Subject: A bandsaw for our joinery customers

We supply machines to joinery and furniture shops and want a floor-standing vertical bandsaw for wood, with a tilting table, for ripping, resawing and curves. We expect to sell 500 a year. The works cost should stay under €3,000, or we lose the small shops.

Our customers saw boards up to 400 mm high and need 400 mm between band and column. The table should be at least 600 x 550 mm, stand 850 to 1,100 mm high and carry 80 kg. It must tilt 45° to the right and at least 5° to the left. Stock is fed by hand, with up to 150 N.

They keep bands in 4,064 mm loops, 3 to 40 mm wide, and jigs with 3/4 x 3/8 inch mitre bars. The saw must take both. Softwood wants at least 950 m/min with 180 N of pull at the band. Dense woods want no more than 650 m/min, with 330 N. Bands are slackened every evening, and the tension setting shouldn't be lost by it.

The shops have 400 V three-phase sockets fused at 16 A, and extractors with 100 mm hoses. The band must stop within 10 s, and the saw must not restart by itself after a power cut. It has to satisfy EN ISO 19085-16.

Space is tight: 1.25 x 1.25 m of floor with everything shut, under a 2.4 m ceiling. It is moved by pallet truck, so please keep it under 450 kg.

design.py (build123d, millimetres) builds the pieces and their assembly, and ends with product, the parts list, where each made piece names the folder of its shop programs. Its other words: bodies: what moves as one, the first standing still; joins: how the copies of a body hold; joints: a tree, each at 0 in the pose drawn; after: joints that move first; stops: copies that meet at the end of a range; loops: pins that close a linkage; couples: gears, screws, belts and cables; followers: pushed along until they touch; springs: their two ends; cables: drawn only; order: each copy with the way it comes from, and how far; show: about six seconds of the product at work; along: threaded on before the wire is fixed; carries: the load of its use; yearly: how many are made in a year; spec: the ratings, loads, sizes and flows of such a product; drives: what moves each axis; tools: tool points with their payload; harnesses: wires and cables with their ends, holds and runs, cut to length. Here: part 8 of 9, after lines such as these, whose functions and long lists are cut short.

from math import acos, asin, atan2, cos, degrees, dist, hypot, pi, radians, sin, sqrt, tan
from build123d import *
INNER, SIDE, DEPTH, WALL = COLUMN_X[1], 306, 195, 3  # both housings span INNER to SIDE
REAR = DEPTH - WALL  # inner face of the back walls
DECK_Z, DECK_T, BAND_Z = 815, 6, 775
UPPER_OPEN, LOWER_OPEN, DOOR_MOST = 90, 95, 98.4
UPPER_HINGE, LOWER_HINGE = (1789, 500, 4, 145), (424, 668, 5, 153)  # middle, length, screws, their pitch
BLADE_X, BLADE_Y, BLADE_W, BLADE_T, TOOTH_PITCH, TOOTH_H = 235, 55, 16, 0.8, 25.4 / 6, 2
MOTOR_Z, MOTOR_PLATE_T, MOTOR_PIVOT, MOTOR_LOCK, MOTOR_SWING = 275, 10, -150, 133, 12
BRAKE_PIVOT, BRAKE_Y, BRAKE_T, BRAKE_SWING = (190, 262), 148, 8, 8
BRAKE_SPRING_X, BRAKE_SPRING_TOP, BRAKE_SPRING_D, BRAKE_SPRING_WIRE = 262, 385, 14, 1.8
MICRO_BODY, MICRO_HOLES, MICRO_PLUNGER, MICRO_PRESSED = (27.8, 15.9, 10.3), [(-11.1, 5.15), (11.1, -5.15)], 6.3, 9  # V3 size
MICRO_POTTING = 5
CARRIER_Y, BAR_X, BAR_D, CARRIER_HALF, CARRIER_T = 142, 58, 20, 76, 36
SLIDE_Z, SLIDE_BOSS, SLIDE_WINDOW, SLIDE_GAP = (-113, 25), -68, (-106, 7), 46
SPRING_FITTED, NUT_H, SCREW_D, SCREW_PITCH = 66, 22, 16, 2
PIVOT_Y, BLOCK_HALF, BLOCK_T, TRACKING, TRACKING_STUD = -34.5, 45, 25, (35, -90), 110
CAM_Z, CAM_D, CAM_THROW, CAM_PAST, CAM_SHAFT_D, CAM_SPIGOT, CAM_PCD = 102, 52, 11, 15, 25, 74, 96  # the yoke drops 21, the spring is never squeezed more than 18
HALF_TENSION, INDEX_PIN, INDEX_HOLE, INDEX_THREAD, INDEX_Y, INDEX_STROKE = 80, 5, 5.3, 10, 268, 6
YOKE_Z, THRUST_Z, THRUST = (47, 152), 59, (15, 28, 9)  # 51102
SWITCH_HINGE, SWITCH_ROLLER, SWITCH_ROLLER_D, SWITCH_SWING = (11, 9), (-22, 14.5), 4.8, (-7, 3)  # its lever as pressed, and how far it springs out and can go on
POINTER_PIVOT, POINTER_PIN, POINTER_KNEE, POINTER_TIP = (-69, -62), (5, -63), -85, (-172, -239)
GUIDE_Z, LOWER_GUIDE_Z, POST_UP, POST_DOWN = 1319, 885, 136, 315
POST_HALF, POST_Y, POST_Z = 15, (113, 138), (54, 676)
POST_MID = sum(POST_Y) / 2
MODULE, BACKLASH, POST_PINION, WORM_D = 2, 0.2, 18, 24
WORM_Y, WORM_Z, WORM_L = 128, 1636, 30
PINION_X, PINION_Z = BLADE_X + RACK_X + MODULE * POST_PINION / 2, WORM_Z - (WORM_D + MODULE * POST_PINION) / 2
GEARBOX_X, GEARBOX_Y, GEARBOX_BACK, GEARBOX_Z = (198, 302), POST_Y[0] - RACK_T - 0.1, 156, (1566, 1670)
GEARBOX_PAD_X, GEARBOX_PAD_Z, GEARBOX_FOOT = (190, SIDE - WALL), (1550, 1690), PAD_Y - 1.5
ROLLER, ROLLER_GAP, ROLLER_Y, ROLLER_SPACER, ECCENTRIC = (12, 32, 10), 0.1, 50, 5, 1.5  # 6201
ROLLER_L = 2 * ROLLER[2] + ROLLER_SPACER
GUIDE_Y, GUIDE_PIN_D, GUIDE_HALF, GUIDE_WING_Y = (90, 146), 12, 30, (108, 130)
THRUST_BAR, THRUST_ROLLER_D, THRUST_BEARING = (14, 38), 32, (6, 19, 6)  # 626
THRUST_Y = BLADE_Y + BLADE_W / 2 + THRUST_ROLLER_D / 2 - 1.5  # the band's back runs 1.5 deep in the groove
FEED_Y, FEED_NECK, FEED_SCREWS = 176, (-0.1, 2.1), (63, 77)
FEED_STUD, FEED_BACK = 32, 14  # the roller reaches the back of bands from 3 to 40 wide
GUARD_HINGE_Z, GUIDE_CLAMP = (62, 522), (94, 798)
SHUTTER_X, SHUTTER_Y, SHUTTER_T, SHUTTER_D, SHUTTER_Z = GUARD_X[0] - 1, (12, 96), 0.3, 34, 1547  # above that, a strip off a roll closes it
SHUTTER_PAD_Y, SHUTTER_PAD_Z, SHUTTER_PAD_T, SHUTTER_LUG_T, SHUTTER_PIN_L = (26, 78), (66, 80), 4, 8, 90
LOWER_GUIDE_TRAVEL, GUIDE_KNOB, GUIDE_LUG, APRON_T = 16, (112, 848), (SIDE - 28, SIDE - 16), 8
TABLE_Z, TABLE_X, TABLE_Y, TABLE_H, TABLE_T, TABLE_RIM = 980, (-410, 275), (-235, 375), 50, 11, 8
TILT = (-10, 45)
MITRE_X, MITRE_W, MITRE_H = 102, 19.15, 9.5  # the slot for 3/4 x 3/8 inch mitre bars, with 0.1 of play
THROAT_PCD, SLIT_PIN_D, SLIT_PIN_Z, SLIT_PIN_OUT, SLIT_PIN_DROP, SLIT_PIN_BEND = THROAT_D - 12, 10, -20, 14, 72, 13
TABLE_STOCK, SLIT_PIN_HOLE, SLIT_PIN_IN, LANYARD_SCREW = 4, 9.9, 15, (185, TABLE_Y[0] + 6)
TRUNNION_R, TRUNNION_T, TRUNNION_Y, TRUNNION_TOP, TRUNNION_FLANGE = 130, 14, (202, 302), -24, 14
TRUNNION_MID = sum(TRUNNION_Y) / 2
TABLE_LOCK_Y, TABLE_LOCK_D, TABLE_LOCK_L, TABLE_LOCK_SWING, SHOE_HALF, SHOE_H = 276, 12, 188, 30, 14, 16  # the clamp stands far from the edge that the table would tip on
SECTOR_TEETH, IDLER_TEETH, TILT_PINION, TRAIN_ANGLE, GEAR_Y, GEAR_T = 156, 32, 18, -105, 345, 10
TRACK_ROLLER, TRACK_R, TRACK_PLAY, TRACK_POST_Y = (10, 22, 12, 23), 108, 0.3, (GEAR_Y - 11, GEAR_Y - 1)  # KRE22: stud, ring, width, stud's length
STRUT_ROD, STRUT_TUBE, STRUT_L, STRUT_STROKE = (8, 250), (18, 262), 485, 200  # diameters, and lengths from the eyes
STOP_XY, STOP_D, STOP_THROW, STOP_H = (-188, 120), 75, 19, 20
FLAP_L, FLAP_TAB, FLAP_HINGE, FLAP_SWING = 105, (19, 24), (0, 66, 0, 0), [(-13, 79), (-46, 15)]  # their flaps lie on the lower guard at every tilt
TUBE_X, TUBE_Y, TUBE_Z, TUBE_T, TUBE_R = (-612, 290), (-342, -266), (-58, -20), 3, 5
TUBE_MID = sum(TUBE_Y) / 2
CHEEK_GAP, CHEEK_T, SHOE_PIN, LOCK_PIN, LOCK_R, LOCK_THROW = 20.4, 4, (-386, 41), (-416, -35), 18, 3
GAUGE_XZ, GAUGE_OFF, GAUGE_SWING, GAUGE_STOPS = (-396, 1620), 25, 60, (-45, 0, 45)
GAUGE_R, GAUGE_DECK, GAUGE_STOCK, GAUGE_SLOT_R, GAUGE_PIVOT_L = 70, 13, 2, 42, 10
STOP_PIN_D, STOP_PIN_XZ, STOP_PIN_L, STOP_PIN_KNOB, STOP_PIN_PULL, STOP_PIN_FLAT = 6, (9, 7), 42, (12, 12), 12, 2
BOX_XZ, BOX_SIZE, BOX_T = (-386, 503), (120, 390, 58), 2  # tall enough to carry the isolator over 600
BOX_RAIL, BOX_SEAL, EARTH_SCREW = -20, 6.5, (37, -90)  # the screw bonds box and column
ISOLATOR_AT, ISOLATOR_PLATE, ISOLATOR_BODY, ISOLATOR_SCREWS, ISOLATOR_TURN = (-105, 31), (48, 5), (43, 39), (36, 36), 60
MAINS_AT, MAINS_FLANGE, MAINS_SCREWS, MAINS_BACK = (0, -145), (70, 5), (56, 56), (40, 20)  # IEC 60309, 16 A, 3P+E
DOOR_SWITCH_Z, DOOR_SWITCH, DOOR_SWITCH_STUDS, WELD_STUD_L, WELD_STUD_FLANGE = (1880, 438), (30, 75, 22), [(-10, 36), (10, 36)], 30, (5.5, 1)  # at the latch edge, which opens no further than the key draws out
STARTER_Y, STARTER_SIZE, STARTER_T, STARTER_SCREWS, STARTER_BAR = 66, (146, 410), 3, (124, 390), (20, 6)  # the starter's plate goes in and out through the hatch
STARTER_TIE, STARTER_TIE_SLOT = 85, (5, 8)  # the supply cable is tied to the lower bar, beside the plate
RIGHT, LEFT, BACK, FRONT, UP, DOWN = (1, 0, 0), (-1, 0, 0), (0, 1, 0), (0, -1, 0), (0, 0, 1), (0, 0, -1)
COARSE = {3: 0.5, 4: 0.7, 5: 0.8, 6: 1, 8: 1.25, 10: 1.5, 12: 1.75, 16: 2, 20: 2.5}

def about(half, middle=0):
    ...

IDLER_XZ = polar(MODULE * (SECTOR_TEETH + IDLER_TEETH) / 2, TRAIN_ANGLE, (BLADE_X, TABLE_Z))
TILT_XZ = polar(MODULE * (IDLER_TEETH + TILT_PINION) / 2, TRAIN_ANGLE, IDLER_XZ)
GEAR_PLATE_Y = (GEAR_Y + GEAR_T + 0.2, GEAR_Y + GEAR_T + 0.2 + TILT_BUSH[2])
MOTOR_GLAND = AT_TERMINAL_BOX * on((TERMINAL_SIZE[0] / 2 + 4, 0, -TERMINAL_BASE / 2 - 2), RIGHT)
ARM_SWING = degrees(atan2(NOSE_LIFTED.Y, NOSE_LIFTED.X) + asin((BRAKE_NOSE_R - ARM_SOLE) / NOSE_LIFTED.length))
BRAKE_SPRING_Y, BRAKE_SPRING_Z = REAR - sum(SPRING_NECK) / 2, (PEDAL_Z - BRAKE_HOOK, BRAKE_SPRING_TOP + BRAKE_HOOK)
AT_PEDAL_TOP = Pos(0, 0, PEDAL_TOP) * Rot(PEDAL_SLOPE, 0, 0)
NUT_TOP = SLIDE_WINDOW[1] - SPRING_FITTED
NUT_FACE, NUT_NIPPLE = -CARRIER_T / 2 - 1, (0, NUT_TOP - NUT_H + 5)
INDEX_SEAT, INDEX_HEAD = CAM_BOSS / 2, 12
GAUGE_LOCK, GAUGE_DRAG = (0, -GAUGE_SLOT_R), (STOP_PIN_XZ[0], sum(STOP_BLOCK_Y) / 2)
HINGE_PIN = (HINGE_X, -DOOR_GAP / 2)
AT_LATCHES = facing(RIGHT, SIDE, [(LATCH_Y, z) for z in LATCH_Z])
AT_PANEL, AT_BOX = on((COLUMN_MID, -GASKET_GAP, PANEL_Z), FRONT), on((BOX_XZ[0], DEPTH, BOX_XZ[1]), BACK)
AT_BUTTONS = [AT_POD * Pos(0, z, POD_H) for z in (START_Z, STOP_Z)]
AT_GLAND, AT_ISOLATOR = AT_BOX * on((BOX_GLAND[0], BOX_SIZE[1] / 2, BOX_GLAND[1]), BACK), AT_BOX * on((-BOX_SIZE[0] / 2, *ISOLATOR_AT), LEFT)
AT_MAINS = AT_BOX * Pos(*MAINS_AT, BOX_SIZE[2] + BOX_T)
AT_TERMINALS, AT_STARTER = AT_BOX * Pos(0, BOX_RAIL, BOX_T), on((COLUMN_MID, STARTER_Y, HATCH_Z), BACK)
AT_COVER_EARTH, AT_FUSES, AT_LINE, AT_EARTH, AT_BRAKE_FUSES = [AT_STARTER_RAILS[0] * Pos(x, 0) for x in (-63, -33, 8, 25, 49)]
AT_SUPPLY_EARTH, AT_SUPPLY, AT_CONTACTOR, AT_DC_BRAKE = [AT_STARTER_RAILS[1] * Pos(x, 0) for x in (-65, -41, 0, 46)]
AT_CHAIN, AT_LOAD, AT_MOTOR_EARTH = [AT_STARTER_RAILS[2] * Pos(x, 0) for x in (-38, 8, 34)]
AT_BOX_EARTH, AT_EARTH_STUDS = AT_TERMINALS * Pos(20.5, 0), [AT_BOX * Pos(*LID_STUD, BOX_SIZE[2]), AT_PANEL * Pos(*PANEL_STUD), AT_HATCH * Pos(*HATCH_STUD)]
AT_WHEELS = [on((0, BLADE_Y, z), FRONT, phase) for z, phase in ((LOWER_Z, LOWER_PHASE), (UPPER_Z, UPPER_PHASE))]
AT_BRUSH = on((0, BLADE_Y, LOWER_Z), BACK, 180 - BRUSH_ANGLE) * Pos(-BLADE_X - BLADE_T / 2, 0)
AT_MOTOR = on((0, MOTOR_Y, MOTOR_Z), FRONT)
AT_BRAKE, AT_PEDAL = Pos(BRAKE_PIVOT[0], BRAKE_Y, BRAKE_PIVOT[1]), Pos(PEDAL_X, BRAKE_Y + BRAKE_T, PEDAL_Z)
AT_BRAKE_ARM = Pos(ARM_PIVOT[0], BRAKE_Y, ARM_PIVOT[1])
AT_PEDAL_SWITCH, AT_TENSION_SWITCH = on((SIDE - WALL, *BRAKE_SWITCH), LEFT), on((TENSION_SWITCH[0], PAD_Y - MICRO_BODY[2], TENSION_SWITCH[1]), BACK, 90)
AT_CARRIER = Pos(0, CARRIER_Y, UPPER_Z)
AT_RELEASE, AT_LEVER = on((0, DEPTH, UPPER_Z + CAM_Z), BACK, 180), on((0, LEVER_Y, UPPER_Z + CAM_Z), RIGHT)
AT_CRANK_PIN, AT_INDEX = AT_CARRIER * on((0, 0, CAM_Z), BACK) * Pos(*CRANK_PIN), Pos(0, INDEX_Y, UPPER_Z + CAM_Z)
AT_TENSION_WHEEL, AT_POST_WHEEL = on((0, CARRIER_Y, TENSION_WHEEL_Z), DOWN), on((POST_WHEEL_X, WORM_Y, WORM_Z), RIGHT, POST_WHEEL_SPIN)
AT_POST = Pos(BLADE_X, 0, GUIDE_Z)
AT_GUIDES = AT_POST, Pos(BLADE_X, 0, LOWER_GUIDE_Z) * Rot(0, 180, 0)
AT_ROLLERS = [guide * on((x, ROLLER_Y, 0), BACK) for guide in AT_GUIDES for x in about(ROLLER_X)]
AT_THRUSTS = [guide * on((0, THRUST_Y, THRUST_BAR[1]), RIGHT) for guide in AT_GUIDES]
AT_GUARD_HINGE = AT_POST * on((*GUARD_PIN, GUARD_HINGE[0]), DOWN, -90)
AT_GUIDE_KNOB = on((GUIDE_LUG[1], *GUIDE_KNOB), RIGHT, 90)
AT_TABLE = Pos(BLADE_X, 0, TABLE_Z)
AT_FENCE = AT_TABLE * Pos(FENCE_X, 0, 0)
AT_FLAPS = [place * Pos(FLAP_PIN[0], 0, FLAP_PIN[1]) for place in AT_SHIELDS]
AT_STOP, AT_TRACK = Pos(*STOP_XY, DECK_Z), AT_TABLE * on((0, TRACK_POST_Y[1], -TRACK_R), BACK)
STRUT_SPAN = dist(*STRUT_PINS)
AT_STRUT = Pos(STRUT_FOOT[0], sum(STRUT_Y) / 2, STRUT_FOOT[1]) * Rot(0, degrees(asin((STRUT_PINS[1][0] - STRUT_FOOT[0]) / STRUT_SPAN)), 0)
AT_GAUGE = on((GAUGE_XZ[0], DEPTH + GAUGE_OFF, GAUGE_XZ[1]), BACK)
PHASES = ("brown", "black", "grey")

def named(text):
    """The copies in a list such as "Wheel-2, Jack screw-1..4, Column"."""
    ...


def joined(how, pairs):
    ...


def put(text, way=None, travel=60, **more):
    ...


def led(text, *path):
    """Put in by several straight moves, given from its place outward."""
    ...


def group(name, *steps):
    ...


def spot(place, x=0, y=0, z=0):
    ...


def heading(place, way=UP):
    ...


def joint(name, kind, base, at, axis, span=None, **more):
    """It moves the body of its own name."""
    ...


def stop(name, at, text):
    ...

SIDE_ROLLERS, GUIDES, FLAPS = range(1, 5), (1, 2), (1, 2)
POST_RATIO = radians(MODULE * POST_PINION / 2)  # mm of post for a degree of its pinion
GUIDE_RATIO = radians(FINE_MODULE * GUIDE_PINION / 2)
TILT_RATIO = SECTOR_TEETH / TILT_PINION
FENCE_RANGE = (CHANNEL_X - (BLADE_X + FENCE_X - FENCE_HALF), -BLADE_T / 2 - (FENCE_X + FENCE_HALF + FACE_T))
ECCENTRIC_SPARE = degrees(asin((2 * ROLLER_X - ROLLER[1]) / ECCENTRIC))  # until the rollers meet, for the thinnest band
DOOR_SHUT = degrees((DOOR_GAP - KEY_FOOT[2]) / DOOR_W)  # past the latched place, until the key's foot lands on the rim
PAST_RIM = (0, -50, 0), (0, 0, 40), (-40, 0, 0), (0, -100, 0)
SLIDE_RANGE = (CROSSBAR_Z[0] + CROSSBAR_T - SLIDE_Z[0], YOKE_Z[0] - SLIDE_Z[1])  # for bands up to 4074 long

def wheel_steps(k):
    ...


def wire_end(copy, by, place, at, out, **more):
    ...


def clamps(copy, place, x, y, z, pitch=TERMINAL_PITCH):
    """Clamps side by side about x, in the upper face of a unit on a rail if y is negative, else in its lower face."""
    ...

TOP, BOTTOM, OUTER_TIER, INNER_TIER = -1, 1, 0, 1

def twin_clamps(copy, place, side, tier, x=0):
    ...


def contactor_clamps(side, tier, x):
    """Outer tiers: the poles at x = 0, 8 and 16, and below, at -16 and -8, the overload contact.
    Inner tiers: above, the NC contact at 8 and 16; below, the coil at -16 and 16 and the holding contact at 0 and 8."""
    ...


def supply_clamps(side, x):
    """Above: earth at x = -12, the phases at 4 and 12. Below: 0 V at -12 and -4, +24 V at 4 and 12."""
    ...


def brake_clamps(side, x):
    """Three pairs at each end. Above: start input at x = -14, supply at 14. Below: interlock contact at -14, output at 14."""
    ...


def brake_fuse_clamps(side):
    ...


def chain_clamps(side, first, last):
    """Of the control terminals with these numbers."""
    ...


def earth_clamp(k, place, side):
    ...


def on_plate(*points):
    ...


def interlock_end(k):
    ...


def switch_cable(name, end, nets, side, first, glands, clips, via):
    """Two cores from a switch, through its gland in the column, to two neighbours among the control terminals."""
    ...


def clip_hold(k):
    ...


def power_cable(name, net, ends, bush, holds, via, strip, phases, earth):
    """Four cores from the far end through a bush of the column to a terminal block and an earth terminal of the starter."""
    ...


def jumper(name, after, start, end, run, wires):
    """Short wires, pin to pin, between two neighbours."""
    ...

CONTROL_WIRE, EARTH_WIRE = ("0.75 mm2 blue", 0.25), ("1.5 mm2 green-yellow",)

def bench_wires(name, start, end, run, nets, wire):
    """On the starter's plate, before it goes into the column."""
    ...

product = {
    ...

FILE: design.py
    "bodies": {name: named(text) for name, text in {
        "frame": "Base plate",
        "upper door": "Upper door, Upper door rim, Upper door lip, Upper door sill, Door window, Window screw-1..4, Badge, Badge washer-1..2, Badge screw-1..2, Upper hinge moving leaf, Upper door screw-1..4, Upper door nut-1..4, Latch stud-1, Stud nut-1, "
                      "Door key-1, Door key screw-1..2",
        "lower door": "Lower door, Lower door end-1..2, Door baffle, Door chute, Door chute lip, Lower hinge moving leaf, Lower door screw-1..5, Lower door nut-1..5, Latch stud-2, Stud nut-2, Door key-2, Door key screw-3..4",
        "upper latch": "Latch knob-1", "lower latch": "Latch knob-2",
        "start": "Start button cap", "stop": "Stop button cap, Stop button lens", "isolator": "Isolator knob",
        "motor lock": "Motor lock lever",
        "motor swing": "Motor plate, Motor case, Rating plate, Motor screw-1..4, Motor handle, Handle screw-1..2, Grip-1",
        "motor": "Motor shaft, Motor pulley, Pulley set screw-1..2",
        "lower wheel": "Wheel-1, Tyre-1, Wheel circlip-1..2, Wheel bearing outer-1..2, Wheel bearing seal-1..2, Wheel pulley, Pulley lock washer-1..4, Pulley screw-1..4",
        "upper wheel": "Wheel-2, Tyre-2, Wheel circlip-3..4, Wheel bearing outer-3..4, Wheel bearing seal-3..4",
        "brake arm": "Brake arm, Brake band, Brake lining", "brake": "Brake lever, Brake tab, Spring post-2, Pedal, Pedal cap, Pedal stud-1..8, Pedal screw-1..2",
        "release": "Release shaft, Crank roller inner, Crank circlip, Lever hub, Release lever, Lever set screw, Grip-2", "crank roller": "Crank roller outer", "index": "Index plunger pin",
        "yoke": "Lift yoke, Striker pin, Thrust bearing housing washer", "thrust cage": "Thrust bearing balls",
        "pedal switch": "Microswitch plunger-1", "tension switch": "Tension switch lever",
        "tension": "Tension screw, Thrust bearing shaft washer, Screw collar, Collar set screw, Tension handwheel, Handwheel set screw-1",
        "tension nut": "Tension nut, Pointer pin, Grease nipple-3", "pointer": "Tension pointer",
        "wheel slide": "Wheel slide, Axle pivot pin, Grease nipple-1..2, Pointer pivot, Pointer washer",
        "tracking": "Axle block, Upper axle, Wheel bearing inner-3..4, Bearing spacer-2, Axle washer-2, Axle lock washer-2, Axle screw-2",
        "tracking knob": "Tracking knob", "tracking lock": "Tracking lock",
        "post lock": "Post lock knob",
        "post wheel": "Worm shaft, Worm, Worm pin, Post handwheel, Handwheel set screw-2, Small grip",
        "post pinion": "Post pinion, Worm wheel, Worm wheel key",
        "post": "Guide post, Rack, Rack screw-1..3, Post stop screw-1..2, Guide head-1, Guide head screw-1..2, Wing screw-1..3, Feed bracket, Feed bracket washer-1..2, Feed bracket screw-1..2, "
                "Blade guard, Magnet arm, Shutter pad, Shutter screw-1..2, Guard block, Guard screw-1..2, Guard hinge fixed leaf, Height rule, Guard magnet",
        "guard door": "Guard door, Guard window, Guard hinge moving leaf",
        "thrust feed": "Feed knob",
        "guide lock": "Guide lock lever", "lower guide": "Lower guide bracket, Guide apron, Guide lug, Guide head-2, Guide head screw-3..4, Wing screw-4..6",
        "guide knob": "Guide pinion, Guide knob, Knob set screw",
        **{f"eccentric {k}": f"Roller pin-{k}, Side roller inner-{2 * k - 1}..{2 * k}, Roller spacer-{k}, Roller knob-{k}, Roller screw-{k}" for k in SIDE_ROLLERS},
        **{f"side roller {k}": f"Side roller outer-{k}" for k in range(1, 9)},
        **{f"thrust bar {g}": f"Thrust bar-{g}, Thrust spacer-{g}, Thrust roller inner-{g}, Thrust screw-{g}" for g in GUIDES},
        **{f"thrust roller {g}": f"Thrust roller-{g}, Thrust roller outer-{g}" for g in GUIDES},
        "table lock": "Table lock lever", "table stop": "Stop disc, Stop bolt, Stop nut",
        "tilt wheel": "Tilt pinion, Tilt spacer, Tilt handwheel, Handwheel set screw-3, Small grip-2",
        "tilt idler": "Tilt idler", "track roller": "Track roller ring", "strut rod": "Gas strut rod", "strut tube": "Gas strut tube",
        **{f"flap {k}": f"Shield flap-{k}, Flap hinge moving leaf-{k}" for k in FLAPS},
        "table": "Table, Throat insert, Levelling screw-1..4, Slit pin, Lanyard screw, Trunnion, Trunnion screw-1..4, Tilt sector, Tilt scale, Sector screw-1..3, Front rail, Front rail washer-1..3, Front rail screw-1..3, "
                 "Table shield-1..2, Shield screw-1..4, Flap hinge fixed leaf-1..2, Strut bracket, Strut bracket screw-1..2, Strut pivot-2, Rear rail, Rear rail screw-1..3, Fence tube, Tube screw-1..3, Wear strip-1..2, Fence rule, Tube plug-1..2",
        "fence": "Fence body, Fence end, Fence plug, Fence riser, Fence carriage, Glide screw-1..2, Fence set screw-1..2, Fence foot, Foot nut, Fence cheek-1..2, Shoe bolt, Shoe nut, Cam bolt, Cam nut, Cam wave washer, Cam stop pin, "
                 "Cursor plate, Cursor washer-1..2, Cursor screw-1..2, Cursor lens, Lens screw-1..2, Fence face, Clamp bar, Clamp screw-1..2, Fence knob-1..2, Resaw post, Resaw knob",
        "fence lock": "Lock cam, Lock handle", "lock shoe": "Lock shoe",
        "mitre": "Mitre head, Mitre scale, Mitre stop screw-1..3, Mitre stop nut-1..3", "mitre lock": "Mitre handle", "mitre pin": "Mitre pin",
    }.items()},
    "joins": [
        *joined("weld", {  # MIG, stitched on the thin sheets; the outside corners of frame and doors are dressed round before coating; the guard's arm and hinge are spot-welded
            "Base plate": "Base front, Base rib-1..2, Column, Column back, Lower housing", "Column": "Column back, Column cap, Starter bar-1..2, Hinge bar, Head wrap",
            "Column back": "Column cap, Blade channel, Lower housing, Deck, Axle channel, Head back, Head beam, Head wrap",
            "Lower housing": "Deck, Axle channel, Axle holder, Brush bracket, Weld boss-1..2, Guide boss-1..2, Brake boss, Brake rib, Spring post-1, Dust chute, Baffle, Trunnion bracket, Bracket cheek, Door switch stud-3..4",
            "Axle channel": "Axle holder, Brake boss-2", "Brake boss": "Brake rib", "Brake arm": "Brake band", "Magnet arm": "Shutter pad",
            "Deck": "Deck band, Trunnion bracket, Blade channel", "Trunnion bracket": "Bracket cheek, Gear plate, Track post", "Bracket cheek": "Gear plate",
            "Head back": "Head wrap, Head floor, Head beam, Head spine, Crown beam, Gearbox pad", "Head beam": "Head spine, Head floor, Shutter lug", "Head wrap": "Head rim, Crown beam, Gearbox pad, Door switch stud-1..2", "Head spine": "Crown beam", "Head floor": "Guard well, Blade channel",
            "Port tube-1": "Port flange-1, Port cross-1", "Port tube-2": "Port flange-2, Port cross-2",
            **{f"{piece}-{k}": f"Flap hinge {leaf} leaf-{k}" for k in FLAPS for piece, leaf in (("Table shield", "fixed"), ("Shield flap", "moving"))},
            "Upper door rim": "Upper door, Upper door lip", "Upper door sill": "Upper door, Upper door rim", "Lower door": "Lower door end-1..2, Door baffle, Door chute", "Door chute": "Door chute lip",
            "Brake lever": "Brake tab, Spring post-2", "Blade guard": "Magnet arm, Guard hinge fixed leaf", "Guard door": "Guard hinge moving leaf",
            "Lower guide bracket": "Guide apron, Guide lug", "Fence body": "Fence end, Fence riser", "Fence riser": "Fence carriage", "Fence end": "Fence cheek-1..2"}),
        *joined("glue", {"Wheel-1": "Tyre-1", "Wheel-2": "Tyre-2", "Blade channel": "Throat strip", "Head wrap": "Side window", "Crown beam": "Wire clip-14..16", "Brake band": "Brake lining", "Guard door": "Guard window",
                         "Blade guard": "Height rule", "Magnet arm": "Guard magnet", "Fence tube": "Wear strip-1..2, Fence rule", "Lower housing": "Wire clip-1..8",
                         "Column back": "Wire clip-9..12", "Column": "Wire clip-13", "Head back": "Wire clip-17", "Tilt sector": "Tilt scale", "Mitre head": "Mitre scale", "Junction box": "Corner seal-1..4"}),
        # The slit pin is a taper that wedges and is drawn by hand; studs and bushes are pushed in and hold by their barbs
        *joined("press", {"Wheel-1": "Wheel bearing outer-1..2", "Wheel-2": "Wheel bearing outer-3..4", "Axle block": "Upper axle", "Wheel slide": "Axle pivot pin", "Lift yoke": "Striker pin", "Tension nut": "Pointer pin",
                          "Post pinion": "Worm wheel", "Worm": "Worm pin", "Worm shaft": "Worm pin", "Pedal": "Pedal cap, Pedal stud-1..8", "Table": "Slit pin", "Inlet plate": "Cable bush-1..2",
                          "Gear plate": "Tilt bush",
                          "Thrust roller-1": "Thrust roller outer-1", "Thrust roller-2": "Thrust roller outer-2", "Fence tube": "Tube plug-1..2", "Fence body": "Fence plug", "Fence cheek-1": "Cam stop pin"}),
        *joined("snap", {"DIN rail-1": "Supply terminals, Earth terminal-2", "Starter rail-1": "Control fuses, Power terminals-1, Brake fuses, Earth terminal-1, Earth terminal-3",
                         "Starter rail-2": "Contactor, Control supply, Injection brake, Earth terminal-4", "Starter rail-3": "Control terminals, Power terminals-2, Earth terminal-5", "Junction box": "Blanking plug"}),
        *joined("rests", {"Table": "Throat insert", "Mitre holder": "Mitre disc"}),
    ],
    "joints": [
        joint("motor lock", "screw", "frame", (MOTOR_LOCK, REAR, MOTOR_Z), BACK, (0, 45), pitch=1.5),
        joint("motor swing", "hinge", "frame", (MOTOR_PIVOT, DEPTH + 5, MOTOR_Z), FRONT, (0, MOTOR_SWING), after={"motor lock": 45}, holds_by=named("Motor lock washer, Motor plate")),
        joint("motor", "hinge", "motor swing", spot(AT_MOTOR), BACK),
        joint("lower wheel", "hinge", "frame", spot(AT_WHEELS[0]), BACK),
        joint("release", "hinge", "frame", spot(AT_RELEASE), BACK, (0, 180), after={"index": INDEX_STROKE}, holds_by=named("Index plunger pin, Lever hub")),
        joint("crank roller", "hinge", "release", spot(AT_CRANK_PIN), BACK),
        joint("index", "slide", "frame", spot(AT_INDEX, z=INDEX_SEAT), UP, (0, INDEX_STROKE), holds_by=named("Index plunger body, Index plunger pin")),
        joint("yoke", "slide", "frame", spot(AT_CARRIER, BAR_X, 0, YOKE_Z[0] + 20), UP, (-2 * CAM_THROW, 0.5)),
        # The range is that for this band, from slack to 6.8 kN; the thread runs on for a longer one
        joint("tension", "hinge", "yoke", spot(AT_CARRIER, z=THRUST_Z), DOWN, (-1800, 1440)),
        joint("thrust cage", "hinge", "yoke", spot(AT_CARRIER, z=THRUST_Z + THRUST[2] / 2), DOWN),
        joint("pedal switch", "slide", "frame", spot(AT_PEDAL_SWITCH, MICRO_PLUNGER, 5, MICRO_BODY[2] / 2), heading(AT_PEDAL_SWITCH, BACK), (-0.5, 1.2)),
        joint("tension switch", "hinge", "frame", spot(AT_TENSION_SWITCH, *SWITCH_HINGE, MICRO_BODY[2] / 2), BACK, SWITCH_SWING),
        joint("tension nut", "slide", "yoke", spot(AT_CARRIER, z=NUT_TOP - NUT_H / 2), UP, (-10, 8)),
        joint("wheel slide", "slide", "frame", spot(AT_CARRIER, BAR_X), UP, SLIDE_RANGE),
        joint("pointer", "hinge", "wheel slide", spot(AT_CARRIER, POINTER_PIVOT[0], NUT_FACE - 1, POINTER_PIVOT[1]), FRONT, (-18, 6.5)),
        joint("tracking knob", "screw", "wheel slide", spot(AT_CARRIER, TRACKING[0], 0, TRACKING[1]), BACK, (-540, 540), pitch=1.5, after={"tracking lock": 720}),
        joint("tracking lock", "screw", "tracking knob", spot(AT_CARRIER, TRACKING[0], 65, TRACKING[1]), BACK, (0, 720), pitch=1.5),
        joint("tracking", "hinge", "wheel slide", spot(AT_CARRIER, y=PIVOT_Y), RIGHT, (-1.6, 1.6)),
        joint("upper wheel", "hinge", "tracking", spot(AT_WHEELS[1]), BACK),
        joint("brake", "hinge", "frame", spot(AT_BRAKE, y=BRAKE_T / 2), BACK, (0, BRAKE_SWING)),
        joint("brake arm", "hinge", "frame", spot(AT_BRAKE_ARM, y=BRAKE_T / 2), FRONT, (0, ARM_SWING)),
        joint("post lock", "screw", "frame", (BLADE_X, GEARBOX_FOOT - 10, WORM_Z), BACK, (0, 360), pitch=1.25),
        joint("post wheel", "hinge", "frame", (GEARBOX_X[1] - 8, WORM_Y, WORM_Z), RIGHT, (-POST_UP / POST_RATIO * POST_PINION, POST_DOWN / POST_RATIO * POST_PINION), after={"post lock": 180}),
        joint("post pinion", "hinge", "frame", (PINION_X, WORM_Y + 15, PINION_Z), BACK),
        joint("post", "slide", "frame", (BLADE_X, POST_MID, WORM_Z), UP, (-POST_DOWN, POST_UP), holds_by=named("Lock pad, Guide post")),
        joint("guard door", "hinge", "post", spot(AT_GUARD_HINGE), UP, (0, 125.5), holds_by=named("Guard magnet, Guard door")),
        joint("guide lock", "screw", "frame", (SIDE - 8, *GUIDE_CLAMP), RIGHT, (0, 45), pitch=1.25),
        joint("lower guide", "slide", "frame", (SIDE, GUIDE_CLAMP[0], DECK_Z), BACK, about(LOWER_GUIDE_TRAVEL), holds_by=named("Guide lock lever, Guide apron")),
        joint("guide knob", "hinge", "lower guide", spot(AT_GUIDE_KNOB, z=-6), LEFT, about(LOWER_GUIDE_TRAVEL / GUIDE_RATIO), after={"guide lock": 45, "thrust bar 2": 17}),
        joint("thrust feed", "hinge", "post", spot(AT_POST, THRUST_BAR[0], FEED_Y + 1, THRUST_BAR[1]), FRONT, (-180, FEED_BACK * 360)),
        *[joint(f"thrust bar {g}", "slide", base, spot(AT_GUIDES[g - 1], THRUST_BAR[0], GUIDE_WING_Y[1], THRUST_BAR[1]), BACK, (-0.5, most), holds_by=named(f"Wing screw-{3 * g}, Thrust bar-{g}"))
          for g, base, most in ((1, "post", FEED_BACK), (2, "lower guide", POST_Y[0] - THRUST_Y - THRUST_ROLLER_D / 2))],
        *[joint(f"thrust roller {g}", "hinge", f"thrust bar {g}", spot(AT_THRUSTS[g - 1]), RIGHT) for g in GUIDES],
        # The eccentric pins also slide in the head, 7 back and 12 forward, for bands from 3 to 40 wide
        *[joint(f"eccentric {k}", "hinge", "post" if k < 3 else "lower guide", spot(AT_ROLLERS[k - 1], 0, ECCENTRIC, 60), FRONT if k % 2 else BACK, (-ECCENTRIC_SPARE, 180 + ECCENTRIC_SPARE),
                holds_by=named(f"Wing screw-{k + (k > 2)}, Roller pin-{k}")) for k in SIDE_ROLLERS],
        *[joint(f"side roller {2 * k - 1 + row}", "hinge", f"eccentric {k}", spot(AT_ROLLERS[k - 1], z=ROLLER[2] / 2 + row * (ROLLER_L - ROLLER[2])), BACK) for k in SIDE_ROLLERS for row in (0, 1)],
        joint("table lock", "screw", "frame", spot(AT_TABLE, 0, TABLE_LOCK_Y, SHOE_H / 2 + TRUNNION_T - TRUNNION_R), DOWN, (0, TABLE_LOCK_SWING), pitch=COARSE[TABLE_LOCK_D]),
        joint("table stop", "hinge", "frame", spot(AT_STOP, z=STOP_H / 2), UP),
        joint("tilt wheel", "hinge", "frame", (TILT_XZ[0], GEAR_PLATE_Y[0] + 10, TILT_XZ[1]), BACK, [a * TILT_RATIO for a in TILT], after={"table lock": TABLE_LOCK_SWING, "table stop": 180, "lower door": LOWER_OPEN}),
        joint("tilt idler", "hinge", "frame", (IDLER_XZ[0], GEAR_Y + GEAR_T / 2, IDLER_XZ[1]), BACK),
        joint("track roller", "hinge", "frame", spot(AT_TRACK, z=TRACK_ROLLER[2] / 2), BACK),
        joint("table", "hinge", "frame", spot(AT_TABLE, y=TRUNNION_MID), BACK, TILT, holds_by=named("Trunnion shoe, Trunnion")),
        *[joint(f"flap {k}", "hinge", "table", spot(place), heading(place, FRONT), FLAP_SWING[k - 1]) for k, place in zip(FLAPS, AT_FLAPS)],
        joint("strut rod", "hinge", "frame", spot(AT_STRUT), BACK),
        joint("strut tube", "slide", "strut rod", spot(AT_STRUT, z=STRUT_ROD[1] - 10), heading(AT_STRUT), (STRUT_L - STRUT_STROKE - STRUT_SPAN, STRUT_L - STRUT_SPAN)),

        joint("fence", "slide", "table", spot(AT_FENCE, 0, TUBE_MID, sum(TUBE_Z) / 2), RIGHT, FENCE_RANGE, after={"fence lock": 60}, holds_by=named("Lock shoe, Wear strip"), lifts_off=True),
        joint("fence lock", "hinge", "fence", spot(AT_FENCE, 0, *LOCK_PIN), LEFT, (0, 120), holds_by=named("Cam wave washer, Lock cam")),
        joint("lock shoe", "hinge", "fence", spot(AT_FENCE, 0, *SHOE_PIN), LEFT, (0, 4)),
        joint("mitre lock", "screw", "frame", spot(AT_GAUGE, *GAUGE_LOCK, -MITRE_H / 2), BACK, (0, 180), pitch=1.25),
        joint("mitre pin", "slide", "frame", spot(AT_GAUGE, *GAUGE_DRAG, STOP_PIN_XZ[1]), UP, (0, STOP_PIN_PULL), holds_by=named("Mitre drag screw, Mitre pin")),
        joint("mitre", "hinge", "frame", spot(AT_GAUGE, z=GAUGE_PIVOT_L / 2), BACK, about(GAUGE_SWING), after={"mitre lock": 180, "mitre pin": STOP_PIN_PULL}, holds_by=named("Mitre washer, Mitre head")),
        joint("upper door", "hinge", "frame", (*HINGE_PIN, UPPER_HINGE[0]), UP, (UPPER_OPEN - DOOR_MOST, UPPER_OPEN + DOOR_SHUT)),
        joint("lower door", "hinge", "frame", (*HINGE_PIN, LOWER_HINGE[0]), UP, (LOWER_OPEN - DOOR_MOST, LOWER_OPEN + DOOR_SHUT)),
        *[joint(f"{door} latch", "hinge", "frame", spot(AT_LATCHES[k], z=10), RIGHT, holds_by=named(f"Latch wave washer-{k + 1}, Latch knob-{k + 1}")) for k, door in enumerate(("upper", "lower"))],
        joint("isolator", "hinge", "frame", spot(AT_ISOLATOR), LEFT, (0, ISOLATOR_TURN)),
        joint("start", "slide", "frame", spot(AT_BUTTONS[0]), BACK, (0, 4)),
        joint("stop", "slide", "frame", spot(AT_BUTTONS[1]), BACK, (0, 5)),
    ],
    "loops": [{"between": ["strut tube", "table"], "at": spot(AT_STRUT, z=STRUT_SPAN), "axis": list(BACK)}],
    "stops": [
        *[stop("release", angle, "Release lever, Release bearing") for angle in (0, 180)],
        stop("brake", 0, "Brake lever, Lower housing"), stop("brake", BRAKE_SWING, "Brake lever, Brake arm"), stop("brake arm", ARM_SWING, "Brake lining, Wheel pulley"),
        stop("post", POST_UP, "Post stop screw-1, Post gearbox"), stop("post", -POST_DOWN, "Post stop screw-2, Post gearbox"),
        *[stop("lower guide", end, "Guide apron, Guide lock lever") for end in about(LOWER_GUIDE_TRAVEL)],
        stop("wheel slide", SLIDE_RANGE[0], "Wheel slide, Crossbar-1"), stop("wheel slide", SLIDE_RANGE[1], "Wheel slide, Lift yoke"),
        stop("motor swing", 0, "Motor pulley, Belt"), stop("motor swing", MOTOR_SWING, "Motor plate, Motor lock lever"),
        *[stop("table", angle, "Trunnion, Table lock lever") for angle in TILT],
        stop("fence", FENCE_RANGE[0], "Fence body, Blade channel"), stop("fence lock", 0, "Lock handle, Cam stop pin"),
        *[stop("mitre", angle, "Mitre head, Mitre handle") for angle in about(GAUGE_SWING)], stop("mitre pin", 0, "Mitre pin, Mitre block"), stop("mitre pin", STOP_PIN_PULL, "Mitre pin, Mitre drag screw"),
    ],
    "couples": [
        {"follows": "lower wheel", "drive": "motor", "between": named("Wheel pulley, Motor pulley"), "belt": "Belt-1"},  # on the fast steps; it is shifted to the slow ones by hand
        {"follows": "upper wheel", "drive": "lower wheel", "between": named("Tyre-2, Tyre-1"), "belt": "Blade-1"},
        {"follows": "tension nut", "drive": "tension", "ratio": SCREW_PITCH / 360, "between": named("Tension nut, Tension screw")},
        {"follows": "post pinion", "drive": "post wheel", "ratio": -1 / POST_PINION, "between": named("Worm wheel, Worm")},
        {"follows": "post", "drive": "post pinion", "ratio": POST_RATIO, "between": named("Rack, Post pinion")},
        {"follows": "lower guide", "drive": "guide knob", "ratio": GUIDE_RATIO, "between": named("Guide rack, Guide pinion")},
        {"follows": "thrust bar 1", "drive": "thrust feed", "ratio": 1 / 360, "between": named("Thrust bar-1, Feed knob")},
        {"follows": "tilt idler", "drive": "tilt wheel", "ratio": -TILT_PINION / IDLER_TEETH, "between": named("Tilt idler, Tilt pinion")},
        {"follows": "table", "drive": "tilt idler", "ratio": -IDLER_TEETH / SECTOR_TEETH, "between": named("Tilt sector, Tilt idler")},
    ],
    "followers": [
        {"joint": "yoke", "between": named("Lift yoke, Crank roller outer"), "toward": -1},
        {"joint": "wheel slide", "between": named("Tyre-2, Blade"), "toward": 1},  # the spring lifts the wheel against the band; fully released, the wheel sinks 11 on the slack spring
        {"joint": "tracking", "between": named("Axle block, Tracking knob"), "toward": 1},
        {"joint": "brake arm", "between": named("Brake arm, Brake lever"), "toward": -1},
        {"joint": "pointer", "between": named("Tension pointer, Pointer pin"), "toward": 1},
        {"joint": "pedal switch", "between": named("Microswitch plunger-1, Brake tab"), "toward": 1},
        {"joint": "tension switch", "between": named("Tension switch lever, Striker pin"), "toward": -1},
        {"joint": "lock shoe", "between": named("Lock shoe, Lock cam"), "toward": 1},
        *[{"joint": f"flap {k}", "between": named(f"Shield flap-{k}, Lower guard"), "toward": -1} for k in FLAPS],
    ],
    "springs": [
        {"copy": "Tension spring-1", "from": ["tension nut", spot(AT_CARRIER, z=NUT_TOP)], "to": ["wheel slide", spot(AT_CARRIER, z=SLIDE_WINDOW[1])]},
        {"copy": "Shutter strip-1", "from": ["frame", [BLADE_X + SHUTTER_X, sum(SHUTTER_Y) / 2, SHUTTER_Z]], "to": ["post", spot(AT_POST, SHUTTER_X, sum(SHUTTER_Y) / 2, SHUTTER_PAD_Z[0])]},
        {"copy": "Brake spring-1", "from": ["brake", [BRAKE_SPRING_X, BRAKE_SPRING_Y, BRAKE_SPRING_Z[0]]], "to": ["frame", [BRAKE_SPRING_X, BRAKE_SPRING_Y, BRAKE_SPRING_Z[1]]]},
    ],
    # Supply: 400 V, three phases and earth, fused 16 A at the wall, to the inlet on the junction box, through the isolator to the terminals;
    # 4 x 1.5 mm2 from there into the sealed column, to the line terminals, which feed contactor, control fuses and brake fuses from a clamp each.
    # Earth: from the rail terminals to a screw of its own in box and column, and to studs in the box's lid, the switch plate and the hatch cover.
    # Motor, 3.75 kW, 8 A: contactor, overload relay and motor terminals, 4 x 1.5 mm2 out of the column to its terminal box.
    # Control, 24 V DC, from a supply between two phases behind two 1 A fuses. Its 0 V is earthed and goes straight to the coil, so an earth fault drops the contactor.
    # Coil, 0.25 A, 0.75 mm2, in series from +24 V, with the control terminals' numbers: overload contact, 1, pedal switch, 2, tension switch, 3, lower door switch, 4,
    # upper door switch, 5, stop button, 6, start button, 7, the brake's interlock; the holding contact bridges 6 and 7. Net Cn is that of terminal n.
    # Brake: whenever the contactor drops, its NC contact starts the injection brake, whose 20 A of DC in two motor leads stop the band in about 5 s.
    # For that time it draws about 10 A from two phases, through two 12 A fuses.
    "cables": [{"d": 1.5, "finish": "stainless steel", "through": [  # the slit pin's lanyard
        ["table", spot(AT_TABLE, 5, TABLE_Y[0] - SLIT_PIN_OUT, SLIT_PIN_Z - SLIT_PIN_DROP), [0.8, 0, -0.6]],
        ["table", spot(AT_TABLE, 105, TABLE_Y[0] - 8, -128), list(RIGHT)], ["table", spot(AT_TABLE, *LANYARD_SCREW, -TABLE_H - 2), list(UP)]]}],
    "harnesses": [
        power_cable("Supply", "L", (clamps("Supply terminals", AT_TERMINALS, 0, 22, 24), twin_clamps("Power terminals-1", AT_LINE, TOP, OUTER_TIER), earth_clamp(1, AT_EARTH, TOP)), 2,
                    {"gland": {"by": "Cable gland-1", "at": spot(AT_GLAND, z=8), "along": list(DOWN)}, "tie": {"tie": "Starter bar-1", "at": spot(AT_STARTER, STARTER_TIE, STARTER_SCREWS[1] / 2, -14), "along": list(UP)}},
                    [197, "gland", 240, [-405, 250, 160], "bush", 760, [-400, 90, 220], "tie", 383], [-335, 35, 1140], [125, [-352, 62, 1184]], [135, [-332, 62, 1184]]),
        power_cable("Motor", "T", (wire_end("Motor case-1", "lead", AT_MOTOR * MOTOR_GLAND, (0, 0, 0), UP), twin_clamps("Power terminals-2", AT_LOAD, BOTTOM, OUTER_TIER), earth_clamp(5, AT_MOTOR_EARTH, BOTTOM)), 1, {},
                    [450, [-300, 320, 140], "bush", 660, [-365, 110, 240]], [-355, 86, 700], [80], [90]),
        jumper("Earth bond", "Earth screw-1", wire_end("Earth terminal-2", "ferrule", AT_BOX_EARTH, (0, -22, 24), FRONT),
               wire_end("Earth screw-1", "ring M5", AT_BOX, (*EARTH_SCREW, BOX_T), LEFT, row=list(BACK)), [62], [("PE", "2.5 mm2 green-yellow")]),
        jumper("Lid bond", "Gland nut-1", wire_end("Earth terminal-2", "ferrule", AT_BOX_EARTH, (0, 22, 24), BACK),
               wire_end("Earth stud-1", "ring M5", AT_EARTH_STUDS[0], (0, 0, 0), BACK, row=list(FRONT)), [125, spot(AT_BOX, 42, 5, 44)], [("PE", "1.5 mm2 green-yellow")]),
        jumper("Panel bond", "Gland nut-1", earth_clamp(3, AT_COVER_EARTH, TOP),
               wire_end("Earth stud-2", "ring M5", AT_EARTH_STUDS[1], (0, 0, 0), BACK, row=list(BACK)), [240, [-415, 60, 1250]], [("PE", *EARTH_WIRE)]),
        jumper("Hatch bond", "Gland nut-1", earth_clamp(3, AT_COVER_EARTH, BOTTOM),
               wire_end("Earth stud-3", "ring M5", AT_EARTH_STUDS[2], (0, 0, 0), FRONT, row=list(FRONT)), [240, *on_plate((-63, -100, 55), (-60, -150, 95))], [("PE", *EARTH_WIRE)]),
        jumper("Switched", "Isolator screw-1", wire_end("Isolator body-1", "ferrule", AT_ISOLATOR, (ISOLATOR_BODY[0] / 2, 0, -32), RIGHT, row=list(RIGHT), pitch=6),
               wire_end("Supply terminals-1", "ferrule", AT_TERMINALS, (-4, -22, 24), FRONT, row=list(RIGHT), pitch=8), [46], [(f"L{k}", f"1.5 mm2 {colour}", 8) for k, colour in enumerate(PHASES, 1)]),
        jumper("Mains", "Gland nut-1", wire_end("Mains inlet-1", "ferrule", AT_MAINS, (-6, 0, -MAINS_BACK[1]), DOWN, row=list(UP), pitch=8),
               wire_end("Isolator body-1", "ferrule", AT_ISOLATOR, (-ISOLATOR_BODY[0] / 2, 0, -32), LEFT, row=list(RIGHT), pitch=6), [110, spot(AT_BOX, -30, -170, 16)],
               [(f"M{k}", f"1.5 mm2 {colour}", 8) for k, colour in enumerate(PHASES, 1)]),
        jumper("Mains earth", "Gland nut-1", wire_end("Mains inlet-1", "ferrule", AT_MAINS, (10, 0, -MAINS_BACK[1]), DOWN),
               wire_end("Supply terminals-1", "ferrule", AT_TERMINALS, (12, -22, 24), FRONT), [140, spot(AT_BOX, 20, -125, 12)], [("PE", "1.5 mm2 green-yellow")]),
        bench_wires("Contactor feed", twin_clamps("Power terminals-1", AT_LINE, BOTTOM, OUTER_TIER), contactor_clamps(TOP, OUTER_TIER, 8), [75], "L1 L2 L3", ("1.5 mm2 black", 8)),
        bench_wires("Motor link", contactor_clamps(BOTTOM, OUTER_TIER, 8), twin_clamps("Power terminals-2", AT_LOAD, TOP, OUTER_TIER), [46], "T1 T2 T3", ("1.5 mm2 black", 8)),
        bench_wires("Earth link", earth_clamp(1, AT_EARTH, BOTTOM), earth_clamp(5, AT_MOTOR_EARTH, TOP), [280, *on_plate((35, -85, 14), (71, -50, 12), (71, 45, 12))], "PE", EARTH_WIRE),
        bench_wires("Fuse feed", twin_clamps("Power terminals-1", AT_LINE, BOTTOM, INNER_TIER, -4), clamps("Control fuses", AT_FUSES, 0, -26, 24),
                    [140, *on_plate((-6, -100, 38), (-15, -140, 36), (-22, -186, 28))], "L1 L2", ("1.5 mm2 black", 0.1)),
        bench_wires("Supply feed", clamps("Control fuses", AT_FUSES, 0, 26, 24), supply_clamps(TOP, 8), [75], "F1 F2", ("0.75 mm2 black", 0.1)),
        *[bench_wires(name, earth_clamp(4, AT_SUPPLY_EARTH, side), supply_clamps(side, -12), [105, spot(AT_SUPPLY, -21, side * 72, 48)], "PE", EARTH_WIRE) for name, side in (("Supply earth", TOP), ("Zero volt bond", BOTTOM))],
        bench_wires("Brake feed", twin_clamps("Power terminals-1", AT_LINE, TOP, INNER_TIER, 4), brake_fuse_clamps(TOP), [80, *on_plate((28, -200, 42))], "L2 L3", ("2.5 mm2 black", 10)),
        bench_wires("Brake supply", brake_fuse_clamps(BOTTOM), brake_clamps(TOP, 14), [90], "F3 F4", ("2.5 mm2 black", 10)),
        bench_wires("Brake output", brake_clamps(BOTTOM, 14), twin_clamps("Power terminals-2", AT_LOAD, TOP, INNER_TIER, 4), [130], "T2 T3", ("2.5 mm2 black",)),
        bench_wires("Brake start", contactor_clamps(TOP, INNER_TIER, 12), brake_clamps(TOP, -14), [75, *on_plate((18, -60, 76))], "B1 B2", CONTROL_WIRE),
        bench_wires("Control feed", supply_clamps(BOTTOM, 12), contactor_clamps(BOTTOM, OUTER_TIER, -16), [65, *on_plate((-25, 86, 56))], "+24V", CONTROL_WIRE),
        bench_wires("Coil return", supply_clamps(BOTTOM, -4), contactor_clamps(BOTTOM, INNER_TIER, -16), [60, *on_plate((-30, 82, 76))], "0V", CONTROL_WIRE),
        bench_wires("Chain feed", contactor_clamps(BOTTOM, OUTER_TIER, -8), chain_clamps(TOP, 1, 1), [85, *on_plate((-35, 98, 42))], "C1", CONTROL_WIRE),
        {"name": "Holding circuit", "after": "Earth terminal-1",
         "ends": {"x": chain_clamps(TOP, 6, 7), "k": contactor_clamps(BOTTOM, INNER_TIER, 8), "brake": brake_clamps(BOTTOM, -14)},
         "runs": [["x", 85, *on_plate((-8, 96, 54)), "k"], ["k", 90, *on_plate((24, 80, 82)), "brake"]],
         "wires": [[*wire, *CONTROL_WIRE] for wire in (("C6", "x.1", "k.1"), ("C7", "x.2", "k.2"), ("C7", "k.2", "brake.1"), ("C8", "brake.2", "k.3"))]},
        switch_cable("Pedal switch", wire_end("Microswitch body-1", "lead", AT_PEDAL_SWITCH, (-3, -MICRO_BODY[1] / 2 - MICRO_POTTING, MICRO_BODY[2] / 2), FRONT, after="Microswitch screw-1"),
                     ("C1", "C2"), BOTTOM, 1, [1], range(1, 5), [180, [292, 135, 370], "c4", 131, "c3", 131, "c2", 131, "c1", 105, "g1", 475, [-380, 120, 500]]),
        switch_cable("Tension switch", wire_end("Tension switch body-1", "lead", AT_TENSION_SWITCH, (MICRO_BODY[0] / 2 + MICRO_POTTING, 0, MICRO_BODY[2] / 2), RIGHT),
                     ("C2", "C3"), TOP, 2, [5, 3], (9, 10), [84, "g5", 150, "g3", 770, [-400, 110, 1680], "c9", 202, "c10", 130, *on_plate((-85, 62, 24))]),
        switch_cable("Lower door switch", interlock_end(1), ("C3", "C4"), BOTTOM, 3, [2], range(5, 9), [145, [284, 160, DOOR_SWITCH_Z[1]], "c8", 131, "c7", 131, "c6", 131, "c5", 115, "g2", 435, [-370, 135, 530]]),
        switch_cable("Upper door switch", interlock_end(0), ("C4", "C5"), TOP, 4, [4], (17, 16, 15, 14, 11, 12),
                     [140, [289, 150, 1895], "c17", 175, [215, 168, 2012], "c16", 161, "c15", 161, "c14", 95, "g4", 1015, [-420, 125, 1900], "c11", 202, "c12", 145, *on_plate((-76, 70, 32), (-46, 92, 26))]),
        {"name": "Buttons", "after": "Gland nut-1",
         "ends": {"x": chain_clamps(BOTTOM, 5, 7),
                  **{name: wire_end(f"{name.title()} button body-1", "ferrule", place, (0, 0, -48), DOWN, row=list(UP), pitch=10) for name, place in zip(("start", "stop"), AT_BUTTONS)}},
         "holds": {"clip": clip_hold(13), "panel": {"at": [-425, 42, 1135], "along": list(UP)}},
         "runs": [{"via": ["x", 400, [-392, 62, 735], [-420, 35, 820], "clip"], "cover": "sleeve"}, ["clip", 120, "panel"], ["panel", 160, "start"], ["panel", 110, [-395, 48, 1180], "stop"]],
         "wires": [[*wire, *CONTROL_WIRE] for wire in (("C5", "x.1", "stop.1"), ("C6", "stop.2", "start.1"), ("C6", "start.1", "x.2"), ("C7", "start.2", "x.3"))]},
    ],
    "drives": [{"joint": "motor", "by": named("Motor case, Motor shaft"), "rated": 24.9, "peak": 57, "speed": 1440 * 6, "brake": False}],
    "tools": [{"on": "Table-1", "at": spot(AT_TABLE, -60, BLADE_Y), "payload_kg": 100}, {"on": "Guide head-1", "at": spot(AT_POST, 0, BLADE_Y, -ROLLER[1] / 2), "payload_kg": 0}],
    "carries": [{"on": ["Table-1"], "newtons": 1000}],
    "order": [
        group("base", put("Base plate"), put("Base front", DOWN), put("Base rib-1..2", DOWN)), put("@base"), put("Column back", UP),
        group("column", put("Column"), put("Starter bar-1..2", BACK)), put("@column", FRONT), put("Column cap", UP), put("Hinge bar", RIGHT),
        group("lower housing", put("Lower housing"), put("Weld boss-1..2, Brake boss, Spring post-1", FRONT, 220), put("Guide boss", UP), put("Axle channel", LEFT, 600), put("Axle holder", BACK),
              put("Brake boss-2, Brake rib", FRONT, 220), put("Guide boss-2", BACK),
              put("Baffle", LEFT, 600), put("Dust chute", LEFT, 600), put("Brush bracket", FRONT, 220)),
        put("@lower housing", RIGHT, 620), put("Deck", RIGHT, 600), put("Deck band", FRONT), put("Trunnion bracket", BACK), put("Bracket cheek", BACK), put("Gear plate", BACK), put("Track post", UP),
        group("beam", put("Head beam"), put("Shutter lug", BACK, 120)),
        group("head", put("Head back"), put("Head floor", FRONT), put("@beam", UP, 600), put("Head spine", FRONT, 220), put("Guard well", UP, 600), put("Crown beam", UP),
              put("Gearbox pad", RIGHT, 150), put("Head wrap", FRONT, 220), put("Head rim", FRONT)),
        put("@head", RIGHT, 100), put("Blade channel", RIGHT, 600), led("Door switch stud-1..4", (-30, 0, 0), (0, -80, 0)),
        put("Base washer-1..2", UP), put("Base bolt-1..2", UP), put("Throat strip", FRONT, 100), put("Side window", LEFT, 40), led("Shutter hood", (6, 0, 0), (0, -120, 0)), put("Shutter screw-3..4", RIGHT, 30),
        *[group(f"port {k}", put(f"Port flange-{k}"), put(f"Port tube-{k}", BACK), put(f"Port cross-{k}", BACK)) for k in (1, 2)], put("@port 1", BACK), put("Port screw-1..2", BACK),
        put("Lifting hole plug", UP), led("Small gland-1..4", (40, 0, 0), (0, -60, -40), (0, -160, 0)), led("Small gland-5", (-40, 0, 0), (0, -220, 0)), put("Wire clip-1..8", FRONT, 220),
        led("Wire clip-9..13", (60, 0, 0), (0, 200, 0)), led("Wire clip-14..16", (0, -80, 0), (0, 0, -60), (0, -120, 0)), led("Wire clip-17", (0, -30, 0), (-40, 0, -40), (0, -190, 0)),
        led("Door switch body-1..2", (-35, 0, 0), (0, -120, 0)), led("Stud nut-3..6", (-15, 0, 0), (0, -80, 0)),

        group("axle block", put("Axle block"), put("Upper axle", FRONT)),
        group("tension nut", put("Tension nut"), put("Pointer pin", FRONT)),
        group("carrier", put("Wheel slide"), put("@tension nut", FRONT), put("Tension spring", FRONT), put("@axle block", FRONT), put("Axle pivot pin", RIGHT, 150), put("Slide bar-1..2", UP, 220),
              put("Lift yoke", UP, 150), put("Striker pin", BACK), put("Thrust bearing housing washer, Thrust bearing balls, Thrust bearing shaft washer", BACK), put("Screw collar", BACK),
              put("Crossbar-1", DOWN), put("Crossbar-2", UP), put("Bar set screw-1..4", FRONT, 20), put("Grease nipple-1..3", FRONT)),
        put("Tension switch body, Tension switch lever", FRONT, 220), put("Microswitch screw-3..4", FRONT, 220), put("Tension scale", FRONT, 120), put("Scale screw-1..2", FRONT, 120),
        put("@carrier", FRONT, 220), put("Crossbar screw-1..4", BACK), put("Tension screw", DOWN, 420), put("Collar set screw", FRONT, 160), put("Tension handwheel", DOWN), put("Handwheel set screw-1", RIGHT, 30),
        *[put(name, FRONT, 140) for name in ("Pointer washer", "Tension pointer", "Pointer pivot")],
        group("release", put("Release bearing"), put("Grease nipple-4", DOWN), put("Release shaft", FRONT, 160), put("Crank roller inner, Crank roller outer", FRONT), put("Crank circlip", FRONT),
              put("Lever hub", BACK), put("Index plunger body, Index plunger pin", UP), put("Release lever", RIGHT, 90), put("Lever set screw", BACK), put("Grip-2", RIGHT)),
        put("@release", BACK, 90), put("Release bearing screw-1..4", BACK, 100), put("Tracking lock", BACK), put("Tracking knob", BACK, 130),

        group("pinion", put("Post pinion"), put("Worm wheel key", UP), put("Worm wheel", BACK)),
        group("post", put("Guide post"), put("Rack", FRONT), put("Rack screw-1..3", FRONT), put("Post stop screw-1..2", RIGHT)),
        group("gearbox", put("Post gearbox"), put("Lock pad", FRONT), put("Post gib", FRONT), put("Gib screw-1..2", LEFT), put("Gib nut-1..2", LEFT)),
        led("@gearbox", (0, 0, 80), (-30, 0, 0), (0, -220, 0)), put("Gearbox jack screw-1..4", BACK), put("Gearbox screw-1..4", BACK),
        group("worm gears", put("@pinion"), put("Worm", UP)), led("@worm gears", (0, -60, 0), (0, 0, 60), (-40, 0, 0), (0, -120, 0)),
        put("Worm shaft", RIGHT, 80), led("Worm pin", *PAST_RIM), led("@post", (0, -40, 0), (0, 0, -80), (0, -120, 0)),
        group("gearbox cover", put("Gearbox cover"), put("Grease nipple-5", FRONT)), led("@gearbox cover", *PAST_RIM), led("Cover screw-1..4", *PAST_RIM), put("Post lock knob", BACK, 80),
        put("Post handwheel", RIGHT), put("Handwheel set screw-2", heading(AT_POST_WHEEL, RIGHT), 20), put("Small grip", RIGHT),

        put("Stop disc", UP), put("Stop pivot", UP), led("Stop pivot nut", (0, 0, -40), (40, 0, 0), (0, -200, 0)),
        put("Brush", FRONT, 100), put("Brush bolt-1..2", heading(AT_BRUSH, FRONT), 40), *[put(f"Brush {name}-1..2", heading(AT_BRUSH, BACK), 20) for name in ("washer", "nut")],
        put("Lower axle", FRONT, 320), put("Holder washer", BACK), put("Axle nut", BACK),
        *[put(f"{name}-{k + 1}", way, 40) for k, way in enumerate((UP, DOWN, RIGHT, LEFT)) for name in ("Jack screw", "Jack nut")], put("Axle cover", BACK, 100), put("Axle cover screw-1..2", BACK, 100),
        group("brake", put("Brake lever"), put("Brake tab", UP), put("Spring post-2", BACK)),
        led("@brake", (0, 0, -22), (-140, 0, 0), (0, -200, 0)), put("Brake shim", FRONT, 200), put("Brake pivot", FRONT, 200), led("Brake spring", (-30, 0, 0), (0, 0, 40), (0, -200, 0)),
        led("Microswitch body-1, Microswitch plunger-1", (0, 0, 10), (-40, 0, 0), (0, -150, 0)), put("Microswitch screw-1..2", RIGHT), put("Microswitch nut-1..2", LEFT, 20),
        put("Pedal", RIGHT, 100), put("Pedal screw-1..2", BACK), put("Pedal cap", RIGHT), put("Pedal stud-1..8", heading(AT_PEDAL_TOP)),
        group("motor", put("Motor plate"), put("Motor handle", BACK), put("Handle screw-1..2", BACK, 30), put("Grip-1", BACK), put("Motor case, Motor shaft, Rating plate", BACK, 140), put("Motor screw-1..4", FRONT, 140)),
        put("@motor", BACK, 140), put("Motor shim", BACK, 40), put("Motor pivot", BACK, 40), put("Motor lock washer", BACK, 40), put("Motor lock lever", BACK, 40), put("Motor pulley", FRONT, 200), led("Pulley set screw-1..2", (0, 0, 42), (0, -220, 0)),
        group("brake arm", put("Brake arm"), put("Brake band", UP), put("Brake lining", UP)), put("@brake arm", FRONT, 200), put("Brake shim-2", FRONT, 200), put("Brake pivot-2", FRONT, 200),
        group("lower wheel", *wheel_steps(1), put("Wheel pulley", BACK), put("Pulley lock washer-1..4", BACK, 100), put("Pulley screw-1..4", BACK, 100)), put("@lower wheel", FRONT, 200), put("Belt", in_place="wound"),  # the endless belt goes in with the wheel
        group("upper wheel", *wheel_steps(2)), put("@upper wheel", FRONT, 120), put("Axle washer-1..2", FRONT), put("Axle lock washer-1..2", FRONT), put("Axle screw-1..2", FRONT),

        group("controls", put("Switch plate"), put("Earth stud-2", FRONT), put("Earth stud washer-2", BACK), put("Earth nut-2", BACK),
              put("Pod gasket", FRONT), put("Switch pod", FRONT), put("Pod screw-1..2", FRONT), put("Start button body, Start button cap", FRONT, 80),
              put("Stop button body, Stop button cap, Stop button lens", FRONT, 80), put("Button nut-1..2", BACK)),
        group("starter", put("Starter plate"), put("Starter rail-1..3", BACK), put("DIN rail screw-3..8", BACK), put("Contactor, Control supply, Injection brake, Control fuses, Brake fuses", BACK),
              put("Power terminals-1..2, Control terminals, Earth terminal-1, Earth terminal-3..5", BACK)),
        put("@starter", BACK, 160), put("Box screw-5..8", BACK, 160),
        put("Inlet gasket", BACK), put("Inlet plate", BACK), put("Inlet screw-1..2", BACK), put("Cable bush-1..2", BACK),
        put("Junction box", BACK), put("Corner seal-1..4", in_place="poured"), put("Box screw-1..4", BACK, 30), put("DIN rail", BACK, 120), put("DIN rail screw-1..2", BACK, 120), put("Supply terminals", BACK, 120),
        put("Earth terminal-2", BACK, 120), put("Earth washer", BACK, 120), put("Earth screw", BACK, 120), put("Blanking plug", RIGHT, 20),
